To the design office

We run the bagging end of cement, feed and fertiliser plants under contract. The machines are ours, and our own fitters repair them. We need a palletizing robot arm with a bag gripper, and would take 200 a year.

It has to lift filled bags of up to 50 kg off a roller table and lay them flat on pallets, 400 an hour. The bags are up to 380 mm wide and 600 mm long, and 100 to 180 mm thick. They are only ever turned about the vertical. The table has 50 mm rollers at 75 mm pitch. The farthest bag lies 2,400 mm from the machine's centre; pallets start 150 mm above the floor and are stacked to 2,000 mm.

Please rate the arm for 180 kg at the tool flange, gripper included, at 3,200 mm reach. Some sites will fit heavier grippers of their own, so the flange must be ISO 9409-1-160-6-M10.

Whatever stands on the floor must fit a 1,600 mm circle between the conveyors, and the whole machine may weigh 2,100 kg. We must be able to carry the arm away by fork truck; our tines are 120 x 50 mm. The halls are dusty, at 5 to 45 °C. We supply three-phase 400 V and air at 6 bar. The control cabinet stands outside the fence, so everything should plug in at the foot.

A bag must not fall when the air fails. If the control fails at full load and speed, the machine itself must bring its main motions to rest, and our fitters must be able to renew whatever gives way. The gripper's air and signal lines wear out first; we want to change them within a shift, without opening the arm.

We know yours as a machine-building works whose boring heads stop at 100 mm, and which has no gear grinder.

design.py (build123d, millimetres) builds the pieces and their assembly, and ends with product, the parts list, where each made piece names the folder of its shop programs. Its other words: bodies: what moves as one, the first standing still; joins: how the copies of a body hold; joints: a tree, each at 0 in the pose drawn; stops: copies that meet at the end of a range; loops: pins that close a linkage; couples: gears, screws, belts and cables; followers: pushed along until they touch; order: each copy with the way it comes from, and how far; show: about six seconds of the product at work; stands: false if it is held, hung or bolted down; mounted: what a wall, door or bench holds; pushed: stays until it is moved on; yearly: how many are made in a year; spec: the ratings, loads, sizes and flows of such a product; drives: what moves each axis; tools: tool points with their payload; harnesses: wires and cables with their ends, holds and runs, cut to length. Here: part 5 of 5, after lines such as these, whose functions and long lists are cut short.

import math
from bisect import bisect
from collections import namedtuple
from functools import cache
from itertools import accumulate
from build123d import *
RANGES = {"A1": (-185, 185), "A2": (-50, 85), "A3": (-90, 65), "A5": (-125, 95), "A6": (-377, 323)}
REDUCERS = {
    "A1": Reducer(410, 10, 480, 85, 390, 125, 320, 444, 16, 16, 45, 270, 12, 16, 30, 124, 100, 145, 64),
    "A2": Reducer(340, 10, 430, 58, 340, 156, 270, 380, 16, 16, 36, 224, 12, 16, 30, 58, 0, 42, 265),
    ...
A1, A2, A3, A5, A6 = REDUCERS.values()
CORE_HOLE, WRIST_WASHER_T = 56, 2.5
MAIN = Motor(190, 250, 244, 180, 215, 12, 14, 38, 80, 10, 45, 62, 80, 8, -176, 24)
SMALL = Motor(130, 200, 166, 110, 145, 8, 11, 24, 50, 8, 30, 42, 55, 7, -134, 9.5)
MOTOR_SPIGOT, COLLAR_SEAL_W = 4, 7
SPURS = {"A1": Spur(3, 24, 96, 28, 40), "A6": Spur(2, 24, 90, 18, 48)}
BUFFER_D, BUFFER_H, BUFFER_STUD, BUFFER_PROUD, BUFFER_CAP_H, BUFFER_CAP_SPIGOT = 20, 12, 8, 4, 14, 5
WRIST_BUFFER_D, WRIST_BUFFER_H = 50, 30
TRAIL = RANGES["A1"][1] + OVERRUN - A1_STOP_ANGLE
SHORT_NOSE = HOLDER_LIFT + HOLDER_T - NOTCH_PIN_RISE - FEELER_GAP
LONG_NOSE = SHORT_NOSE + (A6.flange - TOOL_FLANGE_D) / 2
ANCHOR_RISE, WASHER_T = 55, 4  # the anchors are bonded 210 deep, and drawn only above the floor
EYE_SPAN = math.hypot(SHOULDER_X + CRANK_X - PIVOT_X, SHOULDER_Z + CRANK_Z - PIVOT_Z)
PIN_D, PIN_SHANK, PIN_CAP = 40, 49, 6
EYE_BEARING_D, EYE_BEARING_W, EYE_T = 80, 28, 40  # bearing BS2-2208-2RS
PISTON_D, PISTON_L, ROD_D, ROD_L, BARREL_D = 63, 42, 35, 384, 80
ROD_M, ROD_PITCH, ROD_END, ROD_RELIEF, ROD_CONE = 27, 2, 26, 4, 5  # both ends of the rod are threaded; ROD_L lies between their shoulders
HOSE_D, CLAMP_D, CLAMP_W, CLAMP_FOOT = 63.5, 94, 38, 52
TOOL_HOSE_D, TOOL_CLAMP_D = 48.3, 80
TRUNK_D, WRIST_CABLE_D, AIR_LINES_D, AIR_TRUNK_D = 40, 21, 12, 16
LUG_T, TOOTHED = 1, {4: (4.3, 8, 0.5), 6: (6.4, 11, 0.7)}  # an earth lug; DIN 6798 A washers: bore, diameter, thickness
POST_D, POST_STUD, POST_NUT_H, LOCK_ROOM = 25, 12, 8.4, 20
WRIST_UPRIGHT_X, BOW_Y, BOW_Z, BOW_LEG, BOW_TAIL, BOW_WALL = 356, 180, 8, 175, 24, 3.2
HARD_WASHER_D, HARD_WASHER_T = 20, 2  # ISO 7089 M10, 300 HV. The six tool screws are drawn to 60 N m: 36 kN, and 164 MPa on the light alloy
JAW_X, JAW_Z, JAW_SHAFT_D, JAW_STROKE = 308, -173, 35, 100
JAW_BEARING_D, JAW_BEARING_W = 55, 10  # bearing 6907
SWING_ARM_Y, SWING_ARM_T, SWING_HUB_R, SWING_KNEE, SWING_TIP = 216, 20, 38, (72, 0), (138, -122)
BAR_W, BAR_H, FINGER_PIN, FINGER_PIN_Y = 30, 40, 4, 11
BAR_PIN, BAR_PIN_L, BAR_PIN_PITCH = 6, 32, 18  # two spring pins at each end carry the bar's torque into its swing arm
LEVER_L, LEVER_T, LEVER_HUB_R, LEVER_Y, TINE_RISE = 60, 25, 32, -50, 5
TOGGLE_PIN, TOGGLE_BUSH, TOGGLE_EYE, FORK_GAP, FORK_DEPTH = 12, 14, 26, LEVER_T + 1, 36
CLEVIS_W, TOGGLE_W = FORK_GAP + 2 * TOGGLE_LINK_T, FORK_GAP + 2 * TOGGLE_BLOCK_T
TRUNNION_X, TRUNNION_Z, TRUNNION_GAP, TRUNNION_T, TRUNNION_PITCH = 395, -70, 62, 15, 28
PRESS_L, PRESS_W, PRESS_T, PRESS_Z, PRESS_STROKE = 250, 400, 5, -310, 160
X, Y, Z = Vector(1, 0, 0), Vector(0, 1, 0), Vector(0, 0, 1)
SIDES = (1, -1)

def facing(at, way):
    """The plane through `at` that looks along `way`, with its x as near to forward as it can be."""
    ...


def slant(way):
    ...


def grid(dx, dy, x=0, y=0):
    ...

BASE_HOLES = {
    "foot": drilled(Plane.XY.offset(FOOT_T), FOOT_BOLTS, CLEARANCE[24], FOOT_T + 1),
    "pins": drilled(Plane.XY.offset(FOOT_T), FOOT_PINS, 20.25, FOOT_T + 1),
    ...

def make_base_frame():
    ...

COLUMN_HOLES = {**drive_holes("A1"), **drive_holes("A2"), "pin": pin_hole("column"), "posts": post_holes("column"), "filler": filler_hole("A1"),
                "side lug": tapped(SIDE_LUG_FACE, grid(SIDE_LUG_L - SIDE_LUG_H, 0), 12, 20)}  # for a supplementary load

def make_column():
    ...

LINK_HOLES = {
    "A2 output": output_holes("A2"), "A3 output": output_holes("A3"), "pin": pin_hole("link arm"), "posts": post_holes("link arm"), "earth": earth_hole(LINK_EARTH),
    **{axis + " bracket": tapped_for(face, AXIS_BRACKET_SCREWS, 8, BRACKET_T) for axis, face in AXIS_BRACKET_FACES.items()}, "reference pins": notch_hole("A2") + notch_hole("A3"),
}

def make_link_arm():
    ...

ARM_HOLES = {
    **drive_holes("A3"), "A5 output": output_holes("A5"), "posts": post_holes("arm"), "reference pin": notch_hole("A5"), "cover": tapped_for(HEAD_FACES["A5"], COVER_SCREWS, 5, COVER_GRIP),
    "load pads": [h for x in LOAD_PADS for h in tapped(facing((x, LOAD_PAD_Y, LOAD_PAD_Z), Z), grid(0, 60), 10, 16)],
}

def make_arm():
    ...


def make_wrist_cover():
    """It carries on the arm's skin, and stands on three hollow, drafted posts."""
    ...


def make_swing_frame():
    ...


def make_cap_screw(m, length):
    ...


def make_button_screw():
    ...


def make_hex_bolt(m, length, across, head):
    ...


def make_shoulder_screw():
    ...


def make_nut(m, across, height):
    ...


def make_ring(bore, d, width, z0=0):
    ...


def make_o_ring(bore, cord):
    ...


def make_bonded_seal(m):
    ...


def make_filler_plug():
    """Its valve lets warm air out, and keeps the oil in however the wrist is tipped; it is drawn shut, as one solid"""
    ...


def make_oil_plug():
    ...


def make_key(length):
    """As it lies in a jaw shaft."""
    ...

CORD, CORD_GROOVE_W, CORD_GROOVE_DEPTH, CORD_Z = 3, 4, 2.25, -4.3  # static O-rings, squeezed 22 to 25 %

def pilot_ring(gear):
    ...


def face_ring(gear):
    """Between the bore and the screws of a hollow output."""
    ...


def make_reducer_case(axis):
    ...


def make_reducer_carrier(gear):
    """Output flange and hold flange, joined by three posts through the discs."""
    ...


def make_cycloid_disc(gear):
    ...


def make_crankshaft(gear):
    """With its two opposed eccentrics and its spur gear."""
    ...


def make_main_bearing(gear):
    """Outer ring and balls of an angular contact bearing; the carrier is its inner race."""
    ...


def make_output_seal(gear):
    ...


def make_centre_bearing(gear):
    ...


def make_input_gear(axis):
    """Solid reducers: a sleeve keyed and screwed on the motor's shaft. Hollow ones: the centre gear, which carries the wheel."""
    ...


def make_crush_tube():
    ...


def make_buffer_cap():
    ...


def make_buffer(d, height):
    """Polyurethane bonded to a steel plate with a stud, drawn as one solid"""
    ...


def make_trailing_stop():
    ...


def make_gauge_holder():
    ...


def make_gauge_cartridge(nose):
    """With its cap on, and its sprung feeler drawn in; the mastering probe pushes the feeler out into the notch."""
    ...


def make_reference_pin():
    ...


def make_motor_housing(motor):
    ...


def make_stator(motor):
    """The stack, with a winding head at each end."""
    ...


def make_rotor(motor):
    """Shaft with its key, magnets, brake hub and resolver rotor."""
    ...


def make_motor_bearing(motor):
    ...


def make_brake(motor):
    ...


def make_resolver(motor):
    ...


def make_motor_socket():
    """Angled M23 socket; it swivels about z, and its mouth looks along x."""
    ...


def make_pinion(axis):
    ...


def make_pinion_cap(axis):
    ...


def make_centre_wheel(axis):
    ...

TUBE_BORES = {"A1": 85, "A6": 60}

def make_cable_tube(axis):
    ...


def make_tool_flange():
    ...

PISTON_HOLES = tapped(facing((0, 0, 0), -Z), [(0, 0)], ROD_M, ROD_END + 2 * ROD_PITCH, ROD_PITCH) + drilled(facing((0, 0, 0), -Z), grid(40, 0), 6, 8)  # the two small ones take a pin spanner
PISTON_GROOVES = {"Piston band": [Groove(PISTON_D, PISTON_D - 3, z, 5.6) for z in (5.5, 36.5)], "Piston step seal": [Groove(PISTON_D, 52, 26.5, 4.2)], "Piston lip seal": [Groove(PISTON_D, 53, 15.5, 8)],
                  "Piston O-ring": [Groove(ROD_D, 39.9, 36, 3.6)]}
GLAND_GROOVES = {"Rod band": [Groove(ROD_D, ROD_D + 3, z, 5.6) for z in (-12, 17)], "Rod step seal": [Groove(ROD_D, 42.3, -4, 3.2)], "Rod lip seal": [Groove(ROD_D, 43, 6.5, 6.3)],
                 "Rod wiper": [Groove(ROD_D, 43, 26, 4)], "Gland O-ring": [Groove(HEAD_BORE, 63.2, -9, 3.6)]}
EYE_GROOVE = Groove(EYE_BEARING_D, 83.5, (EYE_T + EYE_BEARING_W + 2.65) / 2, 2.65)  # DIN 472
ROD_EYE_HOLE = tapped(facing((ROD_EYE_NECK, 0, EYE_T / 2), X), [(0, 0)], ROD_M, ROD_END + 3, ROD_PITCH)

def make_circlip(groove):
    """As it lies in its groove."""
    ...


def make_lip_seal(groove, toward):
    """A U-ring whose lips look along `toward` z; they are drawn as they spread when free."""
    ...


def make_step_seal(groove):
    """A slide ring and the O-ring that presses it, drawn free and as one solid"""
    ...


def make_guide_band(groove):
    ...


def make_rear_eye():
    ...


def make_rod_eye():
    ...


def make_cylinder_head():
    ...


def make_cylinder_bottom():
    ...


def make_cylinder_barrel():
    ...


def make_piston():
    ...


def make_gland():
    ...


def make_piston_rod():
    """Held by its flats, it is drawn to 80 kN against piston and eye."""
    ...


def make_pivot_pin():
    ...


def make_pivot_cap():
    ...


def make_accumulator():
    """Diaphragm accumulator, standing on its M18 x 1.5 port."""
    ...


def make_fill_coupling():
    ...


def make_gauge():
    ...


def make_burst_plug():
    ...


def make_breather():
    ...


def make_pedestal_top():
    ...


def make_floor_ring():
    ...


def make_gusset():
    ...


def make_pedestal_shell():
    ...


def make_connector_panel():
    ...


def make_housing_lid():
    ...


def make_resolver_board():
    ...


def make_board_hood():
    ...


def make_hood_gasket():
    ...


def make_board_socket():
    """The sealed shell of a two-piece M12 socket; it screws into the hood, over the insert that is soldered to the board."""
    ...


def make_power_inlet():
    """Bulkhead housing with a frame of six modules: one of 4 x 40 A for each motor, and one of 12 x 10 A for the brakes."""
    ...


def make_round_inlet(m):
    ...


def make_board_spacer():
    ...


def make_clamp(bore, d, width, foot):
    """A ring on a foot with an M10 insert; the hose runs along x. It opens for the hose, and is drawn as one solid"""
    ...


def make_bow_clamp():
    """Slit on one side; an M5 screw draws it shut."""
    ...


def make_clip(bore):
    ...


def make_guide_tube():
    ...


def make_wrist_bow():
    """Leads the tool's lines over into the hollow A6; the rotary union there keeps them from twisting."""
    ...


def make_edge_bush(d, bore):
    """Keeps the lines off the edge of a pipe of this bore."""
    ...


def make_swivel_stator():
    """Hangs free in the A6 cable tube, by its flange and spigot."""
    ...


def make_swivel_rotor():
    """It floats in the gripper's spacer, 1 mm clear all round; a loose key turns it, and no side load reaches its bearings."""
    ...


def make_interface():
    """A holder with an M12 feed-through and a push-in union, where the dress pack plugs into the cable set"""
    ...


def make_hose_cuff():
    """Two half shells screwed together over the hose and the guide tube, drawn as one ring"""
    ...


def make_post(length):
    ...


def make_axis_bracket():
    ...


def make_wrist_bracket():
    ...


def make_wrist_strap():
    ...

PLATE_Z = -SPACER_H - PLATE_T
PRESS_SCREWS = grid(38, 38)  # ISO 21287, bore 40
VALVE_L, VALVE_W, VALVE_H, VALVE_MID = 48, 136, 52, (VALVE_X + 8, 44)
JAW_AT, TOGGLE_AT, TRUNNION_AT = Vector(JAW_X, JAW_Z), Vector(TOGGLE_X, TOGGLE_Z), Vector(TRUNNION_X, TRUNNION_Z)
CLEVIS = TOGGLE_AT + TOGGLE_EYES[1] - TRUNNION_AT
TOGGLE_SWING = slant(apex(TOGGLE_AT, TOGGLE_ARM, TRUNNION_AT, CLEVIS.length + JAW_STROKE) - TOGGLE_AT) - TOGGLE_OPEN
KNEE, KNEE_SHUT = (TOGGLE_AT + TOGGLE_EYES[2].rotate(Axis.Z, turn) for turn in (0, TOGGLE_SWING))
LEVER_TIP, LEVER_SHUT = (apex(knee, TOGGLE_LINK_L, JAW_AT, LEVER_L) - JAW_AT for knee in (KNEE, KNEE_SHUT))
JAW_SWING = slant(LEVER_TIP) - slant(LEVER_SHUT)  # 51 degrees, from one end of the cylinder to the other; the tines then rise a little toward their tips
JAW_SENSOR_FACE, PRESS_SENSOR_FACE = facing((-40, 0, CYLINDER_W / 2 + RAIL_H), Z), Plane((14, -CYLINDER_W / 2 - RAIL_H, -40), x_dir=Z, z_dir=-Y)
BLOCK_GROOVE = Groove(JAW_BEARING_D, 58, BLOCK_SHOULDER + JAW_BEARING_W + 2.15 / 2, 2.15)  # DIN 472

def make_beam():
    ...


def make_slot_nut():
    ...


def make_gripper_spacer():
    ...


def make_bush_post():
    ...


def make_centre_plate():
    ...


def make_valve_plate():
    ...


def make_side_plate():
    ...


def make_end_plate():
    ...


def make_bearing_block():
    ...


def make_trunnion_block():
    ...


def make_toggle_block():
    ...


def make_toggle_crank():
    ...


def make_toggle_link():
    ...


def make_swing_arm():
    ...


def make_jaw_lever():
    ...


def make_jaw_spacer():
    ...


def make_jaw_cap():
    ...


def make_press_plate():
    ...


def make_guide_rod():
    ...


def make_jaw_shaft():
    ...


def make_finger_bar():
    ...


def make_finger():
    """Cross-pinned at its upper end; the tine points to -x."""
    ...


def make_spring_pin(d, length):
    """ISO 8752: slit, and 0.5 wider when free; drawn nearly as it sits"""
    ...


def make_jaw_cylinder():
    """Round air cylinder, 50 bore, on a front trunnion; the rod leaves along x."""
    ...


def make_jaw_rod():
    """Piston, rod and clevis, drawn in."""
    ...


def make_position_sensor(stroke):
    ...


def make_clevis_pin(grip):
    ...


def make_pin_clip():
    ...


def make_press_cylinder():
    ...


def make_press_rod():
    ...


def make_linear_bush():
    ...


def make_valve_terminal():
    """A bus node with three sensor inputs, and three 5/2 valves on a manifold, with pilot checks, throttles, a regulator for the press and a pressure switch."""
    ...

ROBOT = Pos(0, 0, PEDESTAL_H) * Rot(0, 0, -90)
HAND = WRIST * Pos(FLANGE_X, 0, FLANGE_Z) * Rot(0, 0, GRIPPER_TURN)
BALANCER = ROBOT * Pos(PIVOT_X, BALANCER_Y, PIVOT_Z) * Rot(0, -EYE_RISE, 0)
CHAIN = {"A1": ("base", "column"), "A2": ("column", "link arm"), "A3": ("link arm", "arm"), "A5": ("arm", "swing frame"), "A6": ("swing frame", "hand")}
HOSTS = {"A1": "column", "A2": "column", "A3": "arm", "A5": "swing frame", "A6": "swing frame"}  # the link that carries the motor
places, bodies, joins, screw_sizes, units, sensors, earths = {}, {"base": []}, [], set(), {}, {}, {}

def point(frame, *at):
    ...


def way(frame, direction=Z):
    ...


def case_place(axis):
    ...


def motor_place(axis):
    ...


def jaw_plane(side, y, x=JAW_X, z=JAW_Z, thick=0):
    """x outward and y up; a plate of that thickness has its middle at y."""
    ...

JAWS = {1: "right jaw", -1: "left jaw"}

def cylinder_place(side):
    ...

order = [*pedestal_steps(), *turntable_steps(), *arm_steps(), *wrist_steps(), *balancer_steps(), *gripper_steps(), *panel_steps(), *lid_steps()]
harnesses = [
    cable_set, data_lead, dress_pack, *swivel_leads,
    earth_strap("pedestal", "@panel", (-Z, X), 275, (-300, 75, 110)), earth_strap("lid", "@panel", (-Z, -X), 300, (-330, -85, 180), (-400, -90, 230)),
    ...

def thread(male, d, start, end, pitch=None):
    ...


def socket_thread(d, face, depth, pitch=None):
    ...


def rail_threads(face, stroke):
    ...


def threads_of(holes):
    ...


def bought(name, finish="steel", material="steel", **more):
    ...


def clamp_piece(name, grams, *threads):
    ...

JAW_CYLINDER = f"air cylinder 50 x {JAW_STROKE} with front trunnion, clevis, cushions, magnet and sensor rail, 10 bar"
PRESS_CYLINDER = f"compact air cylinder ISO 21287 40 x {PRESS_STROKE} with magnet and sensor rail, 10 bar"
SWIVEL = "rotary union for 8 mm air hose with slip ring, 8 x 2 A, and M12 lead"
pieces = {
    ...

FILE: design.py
    "Trunk clip": clamp_piece(f"split cable clamp {TRUNK_D}", 50), "Cable clip": clamp_piece(f"split cable clamp {WRIST_CABLE_D}", 35), "Air clip": clamp_piece(f"split cable clamp {AIR_LINES_D}", 30),
    "Wide air clip": clamp_piece(f"split cable clamp {AIR_TRUNK_D}", 32),
    "Tool dowel": {"bought": "ISO2338 10x20"}, "Hard washer": {"bought": "ISO7089 M10"}, "Pin clip": {"bought": "DIN6799 9"},
    **{piece: bought(f"hardened clevis pin {TOGGLE_PIN} with head and groove, grip {grip}") for piece, grip in (("Clevis pin", CLEVIS_W), ("Toggle pin", TOGGLE_W))},
    "Bar pin": bought(f"spring pin ISO 8752 {BAR_PIN} x {BAR_PIN_L}", "stainless steel", "spring steel"),
    "Finger pin": bought("spring pin ISO 8752 4 x 30", "stainless steel", "spring steel", flexible=True), "Lever bush": bought("wrapped PTFE-lined bush ISO 3547 12 x 14 x 25", "bronze", "phosphor bronze"),
    "Button screw": {"bought": "ISO7380 M8x16"}, "Key": bought("parallel key DIN 6885 B 10 x 8 x 20"), "Lever key": bought("parallel key DIN 6885 B 10 x 8 x 25"),
    **{f"Jaw bearing {ring} ring": bought("sealed ball bearing 6907-2RS, 35 x 55 x 10") for ring in ("outer", "inner")},
    "Slot nut": bought("T-slot nut M8, slot 8", "zinc steel", threads=[thread(False, 8, (0, 0, 0), Z * 5.9)]),
    "Trunnion bush": bought("wrapped PTFE-lined bush ISO 3547 16 x 18 x 15", "bronze", "phosphor bronze"), "Linear bush": bought("flanged linear ball bushing LMF16LUU", grams=190),
    "Jaw cylinder": bought(JAW_CYLINDER, "white paint", "aluminium", grams=1150, threads=rail_threads(JAW_SENSOR_FACE, JAW_STROKE)), "Jaw cylinder rod": bought(JAW_CYLINDER, "chrome", grams=700),
    **{piece: bought(f"magnetic position sensor {stroke} mm, 24 V, with M8 lead", "black plastic", "PA6", grams=35) for piece, stroke in (("Jaw sensor", JAW_STROKE), ("Press sensor", PRESS_STROKE))},
    "Swivel stator": bought(SWIVEL, "aluminium", "aluminium", grams=650), "Swivel rotor": bought(SWIVEL, "aluminium", "aluminium", grams=500),
    "Press cylinder": bought(PRESS_CYLINDER, "aluminium", "aluminium", grams=850, threads=[socket_thread(6, Plane(p), 15) for p in PRESS_SCREWS] + rail_threads(PRESS_SENSOR_FACE, PRESS_STROKE)),
    "Press cylinder rod": bought(PRESS_CYLINDER, "chrome", grams=350, threads=[socket_thread(8, facing(Z * (PRESS_Z + PRESS_T - PLATE_Z), -Z), 14)]),
    "Valve terminal": bought("valve terminal with CANopen node, three sensor inputs, three 5/2 solenoid valves 24 V 1 W, pilot checks, throttles, 2 bar regulator, pressure switch", "light grey paint", "aluminium", grams=700, threads=[socket_thread(8, facing(p, -Z), 16) for p in grid(0, VALVE_W - 24)]),
}
for name, holes in (("Base frame", BASE_HOLES), ("Rotating column", COLUMN_HOLES), ("Link arm", LINK_HOLES), ("Arm", ARM_HOLES), ("Piston", PISTON_HOLES), ("Rod eye", ROD_EYE_HOLE)):
    pieces[name]["threads"] = threads_of(holes)
pieces["Piston rod"]["threads"] = [thread(True, ROD_M, Z * (shoulder + out * ROD_RELIEF), Z * (shoulder + out * ROD_END), ROD_PITCH) for shoulder, out in ((0, -1), (ROD_L, 1))]

# ---------------------------------------------------------------- joints and drives

# The ratings are at most the motors' standstill torque (2.7 times as much at peak) through the gearing at 85 %. Full speed is 4,750 rpm on a main motor
# and 6,200 on a wrist motor; wound for 1.2 and 0.95 N m/A, they then induce 345 and 356 V of the 400.
RATINGS = {"A1": (4400, 9800, 105), "A2": (5200, 14000, 107), "A3": (5100, 12000, 114), "A5": (1600, 3900, 173), "A6": (980, 2400, 242)}  # N m rated and peak, degrees a second


def joint(name, kind, on, moves, at, axis, span=None):
    return {"name": name, "type": kind, "on": on, "moves": moves, "at": at, "axis": axis, **({"range": list(span)} if span else {})}


joints, couples, drives, loops = [], [], [], []
for axis, (parent, child) in CHAIN.items():
    turn, centre, host = way(ROBOT, Z if axis in SPURS else Y), case_place(axis).position, HOSTS[axis]
    joints += [joint(axis, "hinge", parent, child, centre, turn, RANGES[axis]), joint(f"{axis} rotor", "hinge", host, f"{axis} rotor", motor_place(axis).position, turn)]
    couples.append({"follows": f"{axis} centre gear" if axis in SPURS else f"{axis} rotor", "drive": axis, "ratio": REDUCERS[axis].ratio * (1 if host == parent else -1), "between": [f"{axis} input gear-1", f"{axis} crankshaft-1"], "unit": True})
    if axis in SPURS:
        joints.append(joint(f"{axis} centre gear", "hinge", host, f"{axis} centre gear", centre, turn))
        couples.append({"follows": f"{axis} rotor", "drive": f"{axis} centre gear", "ratio": -SPURS[axis].wheel / SPURS[axis].pinion, "between": [f"{axis} pinion-1", f"{axis} centre wheel-1"]})
    drives.append({"joint": axis, "by": [units[axis]["stator"], units[axis]["rotor"]], **dict(zip(("rated", "peak", "speed"), RATINGS[axis])), "brake": True})
joints.append(joint("trailing stop", "hinge", "column", "trailing stop", ROBOT.position, Z, (-TRAIL, TRAIL)))

# The counterbalance is a gas spring: 1.9 l of nitrogen at 100 bar, oil filled to 120 bar with the link arm upright. It pulls with 26 kN there. At full reach it has
# 184 bar (40 kN) at rest, and 238 bar (7,900 N m at A2) after a fast stroke, or 274 when it is 55 C warm. Its joints stand here without that force
joints += [joint("balancer pivot", "hinge", "column", "balancer", BALANCER.position, way(ROBOT, Y), (-12, 16)), joint("balancer stroke", "slide", "balancer", "balancer rod", BALANCER.position, way(BALANCER, X), (-6, 244))]
loops.append({"between": ["balancer rod", "link arm"], "at": point(BALANCER, EYE_SPAN, 0, 0), "axis": way(ROBOT, Y)})
# The jaws shut under the bag, between the pick table's rollers. A 50 kg bag under the press at 2 bar asks 67 N m of each at rest, 235 when A1 swings it at full
# speed and reach, and 300 as A1 brakes. That puts 5.1 kN on the links; being past centre, they draw the piston against its front cap with 570 N, and ask no air.
for side, jaw in JAWS.items():
    spot, turn = cylinder_place(side), way(HAND, Y * side)
    pivot, knee, tip = (jaw_plane(side, LEVER_Y, at.X, at.Y).position for at in (TOGGLE_AT, KNEE, JAW_AT + LEVER_TIP))
    link_swing = TOGGLE_SWING + slant(JAW_AT + LEVER_TIP - KNEE) - slant(JAW_AT + LEVER_SHUT - KNEE_SHUT)
    joints += [joint(jaw + " trunnion", "hinge", "hand", jaw + " cylinder", spot.position, turn, (-1, 9)),
               joint(jaw + " stroke", "slide", jaw + " cylinder", jaw + " rod", spot.position, way(spot, X), (0, JAW_STROKE)),
               joint(jaw + " crank", "hinge", "hand", jaw + " crank", pivot, -turn, (0, TOGGLE_SWING)), joint(jaw + " knee", "hinge", jaw + " crank", jaw + " link", knee, turn, (0, link_swing)),
               joint(jaw, "hinge", "hand", jaw, jaw_plane(side, 0).position, turn, (0, JAW_SWING + 0.5))]  # at the dead centre the jaw is a little further shut than at the end
    loops += [{"between": [jaw + " rod", jaw + " crank"], "at": point(spot, CLEVIS.length, 0, 0), "axis": turn}, {"between": [jaw + " link", jaw], "at": tip, "axis": turn}]
    drives.append({"joint": jaw + " stroke", "by": units[jaw], "rated": 890, "peak": 990, "speed": 300})  # at 6 bar on the rod's side, which opens; it shuts with a fifth more
joints.append(joint("press", "slide", "hand", "press", point(HAND, 0, 0, PLATE_Z), -Z, (0, PRESS_STROKE)))
drives.append({"joint": "press", "by": units["press"], "rated": 210, "peak": 250, "speed": 300})


def reach(a1, a2, a3, a6, seconds):
    """A move with the flange kept level."""
    return {"move": {"A1": a1, "A2": a2, "A3": a3, "A5": -a2 - a3, "A6": a6}, "seconds": seconds}


def grip(share):
    return {"move": {**{jaw + " stroke": JAW_STROKE * share for jaw in JAWS.values()}, "press": PRESS_STROKE * share}, "seconds": 0.5}


def copies(piece, shape):
    return [place * shape for place in places[piece]]


if __name__ == "__main__":
    assembly = Compound(children=[
        *copies("Floor ring", make_floor_ring()),  # Floor ring
        *copies("Pedestal shell", make_pedestal_shell()),  # Pedestal shell
        *copies("Gusset", make_gusset()),  # Gusset
        *copies("Pedestal top", make_pedestal_top()),  # Pedestal top
        *copies("Floor anchor", make_ring(0, 24, ANCHOR_RISE, -ANCHOR_RISE)),  # Floor anchor
        *copies("Foot washer", make_ring(25, 44, WASHER_T)),  # Foot washer
        *copies("Anchor nut", make_nut(24, 36, 21.5)),  # Anchor nut
        *copies("Foot pin", make_ring(0, 20, 50)),  # Foot pin
        *copies("Rotating column", make_column()),  # Rotating column
        *copies("A1 reducer case", make_reducer_case("A1")),  # A1 reducer case
        *copies("A1 main bearing", make_main_bearing(A1)),  # A1 main bearing
        *copies("A1 output seal", make_output_seal(A1)),  # A1 output seal
        *copies("A1 carrier", make_reducer_carrier(A1)),  # A1 carrier
        *copies("A1 cycloid disc", make_cycloid_disc(A1)),  # A1 cycloid disc
        *copies("A1 crankshaft", make_crankshaft(A1)),  # A1 crankshaft
        *copies("A1 pilot O-ring", make_o_ring(pilot_ring(A1), CORD)),  # A1 pilot O-ring
        *copies("A1 input gear", make_input_gear("A1")),  # A1 input gear
        *copies("A1 centre bearing", make_centre_bearing(A1)),  # A1 centre bearing
        *copies("A1 centre wheel", make_centre_wheel("A1")),  # A1 centre wheel
        *copies("A1 cable tube", make_cable_tube("A1")),  # A1 cable tube
        *copies("A1 face O-ring", make_o_ring(face_ring(A1), CORD)),  # A1 face O-ring
        *copies("Oil plug", make_oil_plug()),  # Oil plug
        *copies("Gauge cartridge", make_gauge_cartridge(SHORT_NOSE)),  # Gauge cartridge
        *copies("Long gauge cartridge", make_gauge_cartridge(LONG_NOSE)),  # Long gauge cartridge
        *copies("Gauge holder", make_gauge_holder()),  # Gauge holder
        *copies("Reference pin", make_reference_pin()),  # Reference pin
        *copies("Trailing stop", make_trailing_stop()),  # Trailing stop
        *copies("Stop screw", make_shoulder_screw()),  # Stop screw
        *copies("Crush tube", make_crush_tube()),  # Crush tube
        *copies("Buffer cap", make_buffer_cap()),  # Buffer cap
        *copies("Stop buffer", make_buffer(BUFFER_D, BUFFER_H)),  # Stop buffer
        *copies("Tube bush", make_edge_bush(A1.tube - 4, TUBE_BORES["A1"])),  # Tube bush
        *copies("Filler plug", make_filler_plug()),  # Filler plug
        *copies("Base frame", make_base_frame()),  # Base frame
        *copies("A1 tube seal", make_ring(A1.tube, A1.tube + 25, 12)),  # A1 tube seal
        *copies("Post nut", make_nut(10, 16, POST_NUT_H)),  # Post nut
        *copies("Hose clamp", make_clamp(HOSE_D, CLAMP_D, CLAMP_W, CLAMP_FOOT)),  # Hose clamp
        *copies("Foot bolt", make_hex_bolt(24, 60, 36, 15)),  # Foot bolt
        *copies("Trunk clip", make_clip(TRUNK_D)),  # Trunk clip
        *copies("Post 70", make_post(70)),  # Post 70
        *copies("Main motor housing", make_motor_housing(MAIN)),  # Main motor housing
        *copies("Main motor stator", make_stator(MAIN)),  # Main motor stator
        *copies("Main motor brake", make_brake(MAIN)),  # Main motor brake
        *copies("Main motor resolver", make_resolver(MAIN)),  # Main motor resolver
        *copies("Main motor bearing", make_motor_bearing(MAIN)),  # Main motor bearing
        *copies("Main motor rotor", make_rotor(MAIN)),  # Main motor rotor
        *copies("Main motor socket", make_motor_socket()),  # Main motor socket
        *copies("A1 motor seal", make_ring(MAIN.collar, MAIN.collar_seal, COLLAR_SEAL_W)),  # A1 motor seal
        *copies("A1 pinion", make_pinion("A1")),  # A1 pinion
        *copies("A1 pinion cap", make_pinion_cap("A1")),  # A1 pinion cap
        *copies("A2 reducer case", make_reducer_case("A2")),  # A2 reducer case
        *copies("A2 main bearing", make_main_bearing(A2)),  # A2 main bearing
        *copies("A2 output seal", make_output_seal(A2)),  # A2 output seal
        *copies("A2 carrier", make_reducer_carrier(A2)),  # A2 carrier
        *copies("A2 cycloid disc", make_cycloid_disc(A2)),  # A2 cycloid disc
        *copies("A2 crankshaft", make_crankshaft(A2)),  # A2 crankshaft
        *copies("A2 pilot O-ring", make_o_ring(pilot_ring(A2), CORD)),  # A2 pilot O-ring
        *copies("Link arm", make_link_arm()),  # Link arm
        *copies("A2 input gear", make_input_gear("A2")),  # A2 input gear
        *copies("Bonded seal M12", make_bonded_seal(12)),  # Bonded seal M12
        *copies("Main input seal", make_ring(A2.sun, MAIN.seal, MAIN.seal_w)),  # Main input seal
        *copies("Arm", make_arm()),  # Arm
        *copies("A3 reducer case", make_reducer_case("A3")),  # A3 reducer case
        *copies("A3 main bearing", make_main_bearing(A3)),  # A3 main bearing
        *copies("A3 output seal", make_output_seal(A3)),  # A3 output seal
        *copies("A3 carrier", make_reducer_carrier(A3)),  # A3 carrier
        *copies("A3 cycloid disc", make_cycloid_disc(A3)),  # A3 cycloid disc
        *copies("A3 crankshaft", make_crankshaft(A3)),  # A3 crankshaft
        *copies("A3 pilot O-ring", make_o_ring(pilot_ring(A3), CORD)),  # A3 pilot O-ring
        *copies("A3 input gear", make_input_gear("A3")),  # A3 input gear
        *copies("Guide tube", make_guide_tube()),  # Guide tube
        *copies("Hose cuff", make_hose_cuff()),  # Hose cuff
        *copies("Tool hose clamp", make_clamp(TOOL_HOSE_D, TOOL_CLAMP_D, CLAMP_W, CLAMP_FOOT)),  # Tool hose clamp
        *copies("Cable clip", make_clip(WRIST_CABLE_D)),  # Cable clip
        *copies("Post 25", make_post(25)),  # Post 25
        *copies("Axis bracket", make_axis_bracket()),  # Axis bracket
        *copies("Swing frame", make_swing_frame()),  # Swing frame
        *copies("A5 reducer case", make_reducer_case("A5")),  # A5 reducer case
        *copies("A5 main bearing", make_main_bearing(A5)),  # A5 main bearing
        *copies("A5 output seal", make_output_seal(A5)),  # A5 output seal
        *copies("A5 carrier", make_reducer_carrier(A5)),  # A5 carrier
        *copies("A5 cycloid disc", make_cycloid_disc(A5)),  # A5 cycloid disc
        *copies("A5 crankshaft", make_crankshaft(A5)),  # A5 crankshaft
        *copies("A5 pilot O-ring", make_o_ring(pilot_ring(A5), CORD)),  # A5 pilot O-ring
        *copies("A5 buffer", make_buffer(WRIST_BUFFER_D, WRIST_BUFFER_H)),  # A5 buffer
        *copies("A6 reducer case", make_reducer_case("A6")),  # A6 reducer case
        *copies("A6 main bearing", make_main_bearing(A6)),  # A6 main bearing
        *copies("A6 output seal", make_output_seal(A6)),  # A6 output seal
        *copies("A6 carrier", make_reducer_carrier(A6)),  # A6 carrier
        *copies("A6 cycloid disc", make_cycloid_disc(A6)),  # A6 cycloid disc
        *copies("A6 crankshaft", make_crankshaft(A6)),  # A6 crankshaft
        *copies("A6 pilot O-ring", make_o_ring(pilot_ring(A6), CORD)),  # A6 pilot O-ring
        *copies("A6 input gear", make_input_gear("A6")),  # A6 input gear
        *copies("A6 centre bearing", make_centre_bearing(A6)),  # A6 centre bearing
        *copies("A6 centre wheel", make_centre_wheel("A6")),  # A6 centre wheel
        *copies("A6 cable tube", make_cable_tube("A6")),  # A6 cable tube
        *copies("A6 face O-ring", make_o_ring(face_ring(A6), CORD)),  # A6 face O-ring
        *copies("Tool flange", make_tool_flange()),  # Tool flange
        *copies("A6 tube seal", make_ring(A6.tube, A6.tube + 17, 8)),  # A6 tube seal
        *copies("Wrist motor housing", make_motor_housing(SMALL)),  # Wrist motor housing
        *copies("Wrist motor stator", make_stator(SMALL)),  # Wrist motor stator
        *copies("Wrist motor brake", make_brake(SMALL)),  # Wrist motor brake
        *copies("Wrist motor resolver", make_resolver(SMALL)),  # Wrist motor resolver
        *copies("Wrist motor bearing", make_motor_bearing(SMALL)),  # Wrist motor bearing
        *copies("Wrist motor rotor", make_rotor(SMALL)),  # Wrist motor rotor
        *copies("Wrist motor socket", make_motor_socket()),  # Wrist motor socket
        *copies("A5 input gear", make_input_gear("A5")),  # A5 input gear
        *copies("Bonded seal M8", make_bonded_seal(8)),  # Bonded seal M8
        *copies("Wrist input seal", make_ring(A5.sun, SMALL.seal, SMALL.seal_w)),  # Wrist input seal
        *copies("A6 motor seal", make_ring(SMALL.collar, SMALL.collar_seal, COLLAR_SEAL_W)),  # A6 motor seal
        *copies("A6 pinion", make_pinion("A6")),  # A6 pinion
        *copies("A6 pinion cap", make_pinion_cap("A6")),  # A6 pinion cap
        *copies("Wrist bracket", make_wrist_bracket()),  # Wrist bracket
        *copies("Bow clamp", make_bow_clamp()),  # Bow clamp
        *copies("Wrist bow", make_wrist_bow()),  # Wrist bow
        *copies("Bow bush", make_edge_bush(TOOL_HOSE_D, TOOL_HOSE_D - 2 * BOW_WALL)),  # Bow bush
        *copies("Wrist strap", make_wrist_strap()),  # Wrist strap
        *copies("Swivel stator", make_swivel_stator()),  # Swivel stator
        *copies("Swivel rotor", make_swivel_rotor()),  # Swivel rotor
        *copies("Interface", make_interface()),  # Interface
        *copies("Wrist washer", make_ring(13, 24, WRIST_WASHER_T)),  # Wrist washer
        *copies("Wrist cover", make_wrist_cover()),  # Wrist cover
        *copies("Piston rod", make_piston_rod()),  # Piston rod
        *copies("Piston", make_piston()),  # Piston
        *copies("Piston band", make_guide_band(PISTON_GROOVES["Piston band"][0])),  # Piston band
        *copies("Piston step seal", make_step_seal(*PISTON_GROOVES["Piston step seal"])),  # Piston step seal
        *copies("Piston lip seal", make_lip_seal(*PISTON_GROOVES["Piston lip seal"], 1)),  # Piston lip seal
        *copies("Piston O-ring", make_o_ring(34.5, 3)),  # Piston O-ring
        *copies("Gland", make_gland()),  # Gland
        *copies("Rod band", make_guide_band(GLAND_GROOVES["Rod band"][0])),  # Rod band
        *copies("Rod step seal", make_step_seal(*GLAND_GROOVES["Rod step seal"])),  # Rod step seal
        *copies("Rod lip seal", make_lip_seal(*GLAND_GROOVES["Rod lip seal"], -1)),  # Rod lip seal
        *copies("Rod wiper", make_lip_seal(*GLAND_GROOVES["Rod wiper"], 1)),  # Rod wiper
        *copies("Gland O-ring", make_o_ring(62.6, 3)),  # Gland O-ring
        *copies("Rear eye", make_rear_eye()),  # Rear eye
        *copies("Cylinder bottom", make_cylinder_bottom()),  # Cylinder bottom
        *copies("Cylinder barrel", make_cylinder_barrel()),  # Cylinder barrel
        *copies("Cylinder head", make_cylinder_head()),  # Cylinder head
        *copies("Rod eye", make_rod_eye()),  # Rod eye
        *copies("Accumulator", make_accumulator()),  # Accumulator
        *copies("Pressure gauge", make_gauge()),  # Pressure gauge
        *copies("Blanking plug", make_oil_plug()),  # Blanking plug
        *copies("Fill coupling", make_fill_coupling()),  # Fill coupling
        *copies("Burst plug", make_burst_plug()),  # Burst plug
        *copies("Breather", make_breather()),  # Breather
        *copies("Bonded seal M18", make_bonded_seal(18)),  # Bonded seal M18
        *copies("Eye bearing outer ring", make_ring(56.1, EYE_BEARING_D, EYE_BEARING_W)),  # Eye bearing outer ring
        *copies("Eye bearing inner ring", make_ring(PIN_D, 56, EYE_BEARING_W)),  # Eye bearing inner ring
        *copies("Eye circlip", make_circlip(EYE_GROOVE)),  # Eye circlip
        *copies("Pivot pin", make_pivot_pin()),  # Pivot pin
        *copies("Pivot cap", make_pivot_cap()),  # Pivot cap
        *copies("Centre plate", make_centre_plate()),  # Centre plate
        *copies("Air clip", make_clip(AIR_LINES_D)),  # Air clip
        *copies("Wide air clip", make_clip(AIR_TRUNK_D)),  # Wide air clip
        *copies("Beam", make_beam()),  # Beam
        *copies("Slot nut", make_slot_nut()),  # Slot nut
        *copies("Valve plate", make_valve_plate()),  # Valve plate
        *copies("Side plate", make_side_plate()),  # Side plate
        *copies("Press cylinder", make_press_cylinder()),  # Press cylinder
        *copies("Press cylinder rod", make_press_rod()),  # Press cylinder rod
        *copies("Press sensor", make_position_sensor(PRESS_STROKE)),  # Press sensor
        *copies("Bush post", make_bush_post()),  # Bush post
        *copies("Linear bush", make_linear_bush()),  # Linear bush
        *copies("Press plate", make_press_plate()),  # Press plate
        *copies("Guide rod", make_guide_rod()),  # Guide rod
        *copies("Button screw", make_button_screw()),  # Button screw
        *copies("Finger", make_finger()),  # Finger
        *copies("Finger pin", make_spring_pin(FINGER_PIN, BAR_W)),  # Finger pin
        *copies("Bar pin", make_spring_pin(BAR_PIN, BAR_PIN_L)),  # Bar pin
        *copies("Finger bar", make_finger_bar()),  # Finger bar
        *copies("Jaw lever", make_jaw_lever()),  # Jaw lever
        *copies("Lever bush", make_ring(TOGGLE_PIN + 0.02, TOGGLE_BUSH + 0.05, LEVER_T)),  # Lever bush
        *copies("Jaw shaft", make_jaw_shaft()),  # Jaw shaft

        *copies("Key", make_key(SWING_ARM_T)),  # Key
        *copies("Lever key", make_key(LEVER_T)),  # Lever key
        *copies("Bearing block", make_bearing_block()),  # Bearing block
        *copies("Jaw bearing outer ring", make_ring(42.1, JAW_BEARING_D, JAW_BEARING_W)),  # Jaw bearing outer ring
        *copies("Jaw bearing inner ring", make_ring(JAW_SHAFT_D, 42, JAW_BEARING_W)),  # Jaw bearing inner ring
        *copies("Jaw circlip", make_circlip(BLOCK_GROOVE)),  # Jaw circlip
        *copies("Jaw spacer", make_jaw_spacer()),  # Jaw spacer
        *copies("Swing arm", make_swing_arm()),  # Swing arm
        *copies("Jaw cap", make_jaw_cap()),  # Jaw cap
        *copies("Jaw cylinder", make_jaw_cylinder()),  # Jaw cylinder
        *copies("Jaw cylinder rod", make_jaw_rod()),  # Jaw cylinder rod
        *copies("Jaw sensor", make_position_sensor(JAW_STROKE)),  # Jaw sensor
        *copies("Trunnion block", make_trunnion_block()),  # Trunnion block
        *copies("Trunnion bush", make_ring(16, 18.05, TRUNNION_T)),  # Trunnion bush
        *copies("End plate", make_end_plate()),  # End plate
        *copies("Toggle crank", make_toggle_crank()),  # Toggle crank
        *copies("Toggle link", make_toggle_link()),  # Toggle link
        *copies("Toggle block", make_toggle_block()),  # Toggle block
        *copies("Toggle pin", make_clevis_pin(TOGGLE_W)),  # Toggle pin
        *copies("Clevis pin", make_clevis_pin(CLEVIS_W)),  # Clevis pin
        *copies("Pin clip", make_pin_clip()),  # Pin clip
        *copies("Valve terminal", make_valve_terminal()),  # Valve terminal
        *copies("Gripper spacer", make_gripper_spacer()),  # Gripper spacer
        *copies("Tool dowel", make_ring(0, 10, 20)),  # Tool dowel
        *copies("Hard washer", make_ring(10.5, HARD_WASHER_D, HARD_WASHER_T)),  # Hard washer
        *copies("Connector panel", make_connector_panel()),  # Connector panel
        *copies("Power inlet", make_power_inlet()),  # Power inlet
        *copies("Data socket", make_round_inlet(20)),  # Data socket
        *copies("Lock nut M20", make_nut(20, 30, 10)),  # Lock nut M20
        *copies("Signal socket", make_round_inlet(16)),  # Signal socket
        *copies("Lock nut M16", make_nut(16, 24, 8)),  # Lock nut M16
        *copies("Air inlet", make_round_inlet(16)),  # Air inlet
        *copies("Earth stud", make_hex_bolt(6, 16, 10, 4)),  # Earth stud
        *copies("Earth nut", make_nut(6, 10, 5.2)),  # Earth nut
        *copies("Toothed washer M4", make_ring(*TOOTHED[4])),  # Toothed washer M4
        *copies("Toothed washer M6", make_ring(*TOOTHED[6])),  # Toothed washer M6
        *copies("Board spacer", make_board_spacer()),  # Board spacer
        *copies("Resolver board", make_resolver_board()),  # Resolver board
        *copies("Hood gasket", make_hood_gasket()),  # Hood gasket
        *copies("Board hood", make_board_hood()),  # Board hood
        *copies("Board socket", make_board_socket()),  # Board socket
        *copies("Housing lid", make_housing_lid()),  # Housing lid
        *copies("Screw M3x6", make_cap_screw(3, 6)),  # Screw M3x6
        *copies("Screw M3x12", make_cap_screw(3, 12)),  # Screw M3x12
        *copies("Screw M4x8", make_cap_screw(4, 8)),  # Screw M4x8
        *copies("Screw M4x12", make_cap_screw(4, 12)),  # Screw M4x12
        *copies("Screw M5x12", make_cap_screw(5, 12)),  # Screw M5x12
        *copies("Screw M5x16", make_cap_screw(5, 16)),  # Screw M5x16
        *copies("Screw M5x20", make_cap_screw(5, 20)),  # Screw M5x20
        *copies("Screw M6x10", make_cap_screw(6, 10)),  # Screw M6x10
        *copies("Screw M6x12", make_cap_screw(6, 12)),  # Screw M6x12
        *copies("Screw M6x25", make_cap_screw(6, 25)),  # Screw M6x25
        *copies("Screw M8x16", make_cap_screw(8, 16)),  # Screw M8x16
        *copies("Screw M8x20", make_cap_screw(8, 20)),  # Screw M8x20
        *copies("Screw M8x25", make_cap_screw(8, 25)),  # Screw M8x25
        *copies("Screw M8x30", make_cap_screw(8, 30)),  # Screw M8x30
        *copies("Screw M8x35", make_cap_screw(8, 35)),  # Screw M8x35
        *copies("Screw M8x40", make_cap_screw(8, 40)),  # Screw M8x40
        *copies("Screw M10x20", make_cap_screw(10, 20)),  # Screw M10x20
        *copies("Screw M10x25", make_cap_screw(10, 25)),  # Screw M10x25
        *copies("Stud M10x44", make_ring(0, 10, 44, -44)),  # Stud M10x44
        *copies("Screw M10x50", make_cap_screw(10, 50)),  # Screw M10x50
        *copies("Stud M10x69", make_ring(0, 10, 69, -69)),  # Stud M10x69
        *copies("Screw M10x110", make_cap_screw(10, 110)),  # Screw M10x110
        *copies("Stud M10x114", make_ring(0, 10, 114, -114)),  # Stud M10x114
        *copies("Screw M12x25", make_cap_screw(12, 25)),  # Screw M12x25
        *copies("Screw M12x30", make_cap_screw(12, 30)),  # Screw M12x30
        *copies("Screw M12x40", make_cap_screw(12, 40)),  # Screw M12x40
        *copies("Screw M12x60", make_cap_screw(12, 60)),  # Screw M12x60
        *copies("Screw M12x110", make_cap_screw(12, 110)),  # Screw M12x110
        *copies("Screw M16x50", make_cap_screw(16, 50)),  # Screw M16x50
        *copies("Screw M16x55", make_cap_screw(16, 55)),  # Screw M16x55
        *copies("Screw M16x60", make_cap_screw(16, 60)),  # Screw M16x60
        *copies("Screw M16x70", make_cap_screw(16, 70)),  # Screw M16x70
    ])

product = {
    "name": "Five-axis palletizing robot with bag gripper",
    "yearly": 200,
    "pieces": pieces,
    "bodies": bodies,
    "joins": joins,
    "joints": joints,
    "couples": couples,
    "loops": loops,
    "stops": [{"joint": "trailing stop", "at": side * TRAIL, "between": ["Trailing stop-1", "Stop screw-1"]} for side in SIDES],
    "followers": [{"joint": "trailing stop", "between": ["Trailing stop-1", "Stop buffer-1", "Stop buffer-2"], "pushed": True}],
    "drives": drives,
    "tools": [{"on": "Tool flange-1", "at": HAND.position, "payload_kg": 180}],
    "harnesses": harnesses,
    "order": order,
    "show": [reach(8, 38, 22, -8, 1.3), grip(1), reach(8, 15, 5, -8, 0.8), reach(-70, 30, -8, 160, 1.3), reach(-70, 56, 2, 160, 0.9), grip(0), reach(-70, 20, -20, 160, 0.7), reach(0, 0, 0, 0, 1.1)],
    "stands": False,
    "mounted": ["Floor ring-1", *(name for name in bodies["base"] if name.startswith("Floor anchor"))],
    "spec": {"grams": 1843000, "volts": 400, "mates": [["Tool flange-1", "PCD 160"]], "loads": [{"in": "Cylinder barrel-1", "bar": 330}, {"on": "Finger-1", "newtons": 250, "way": -Z}]},
}
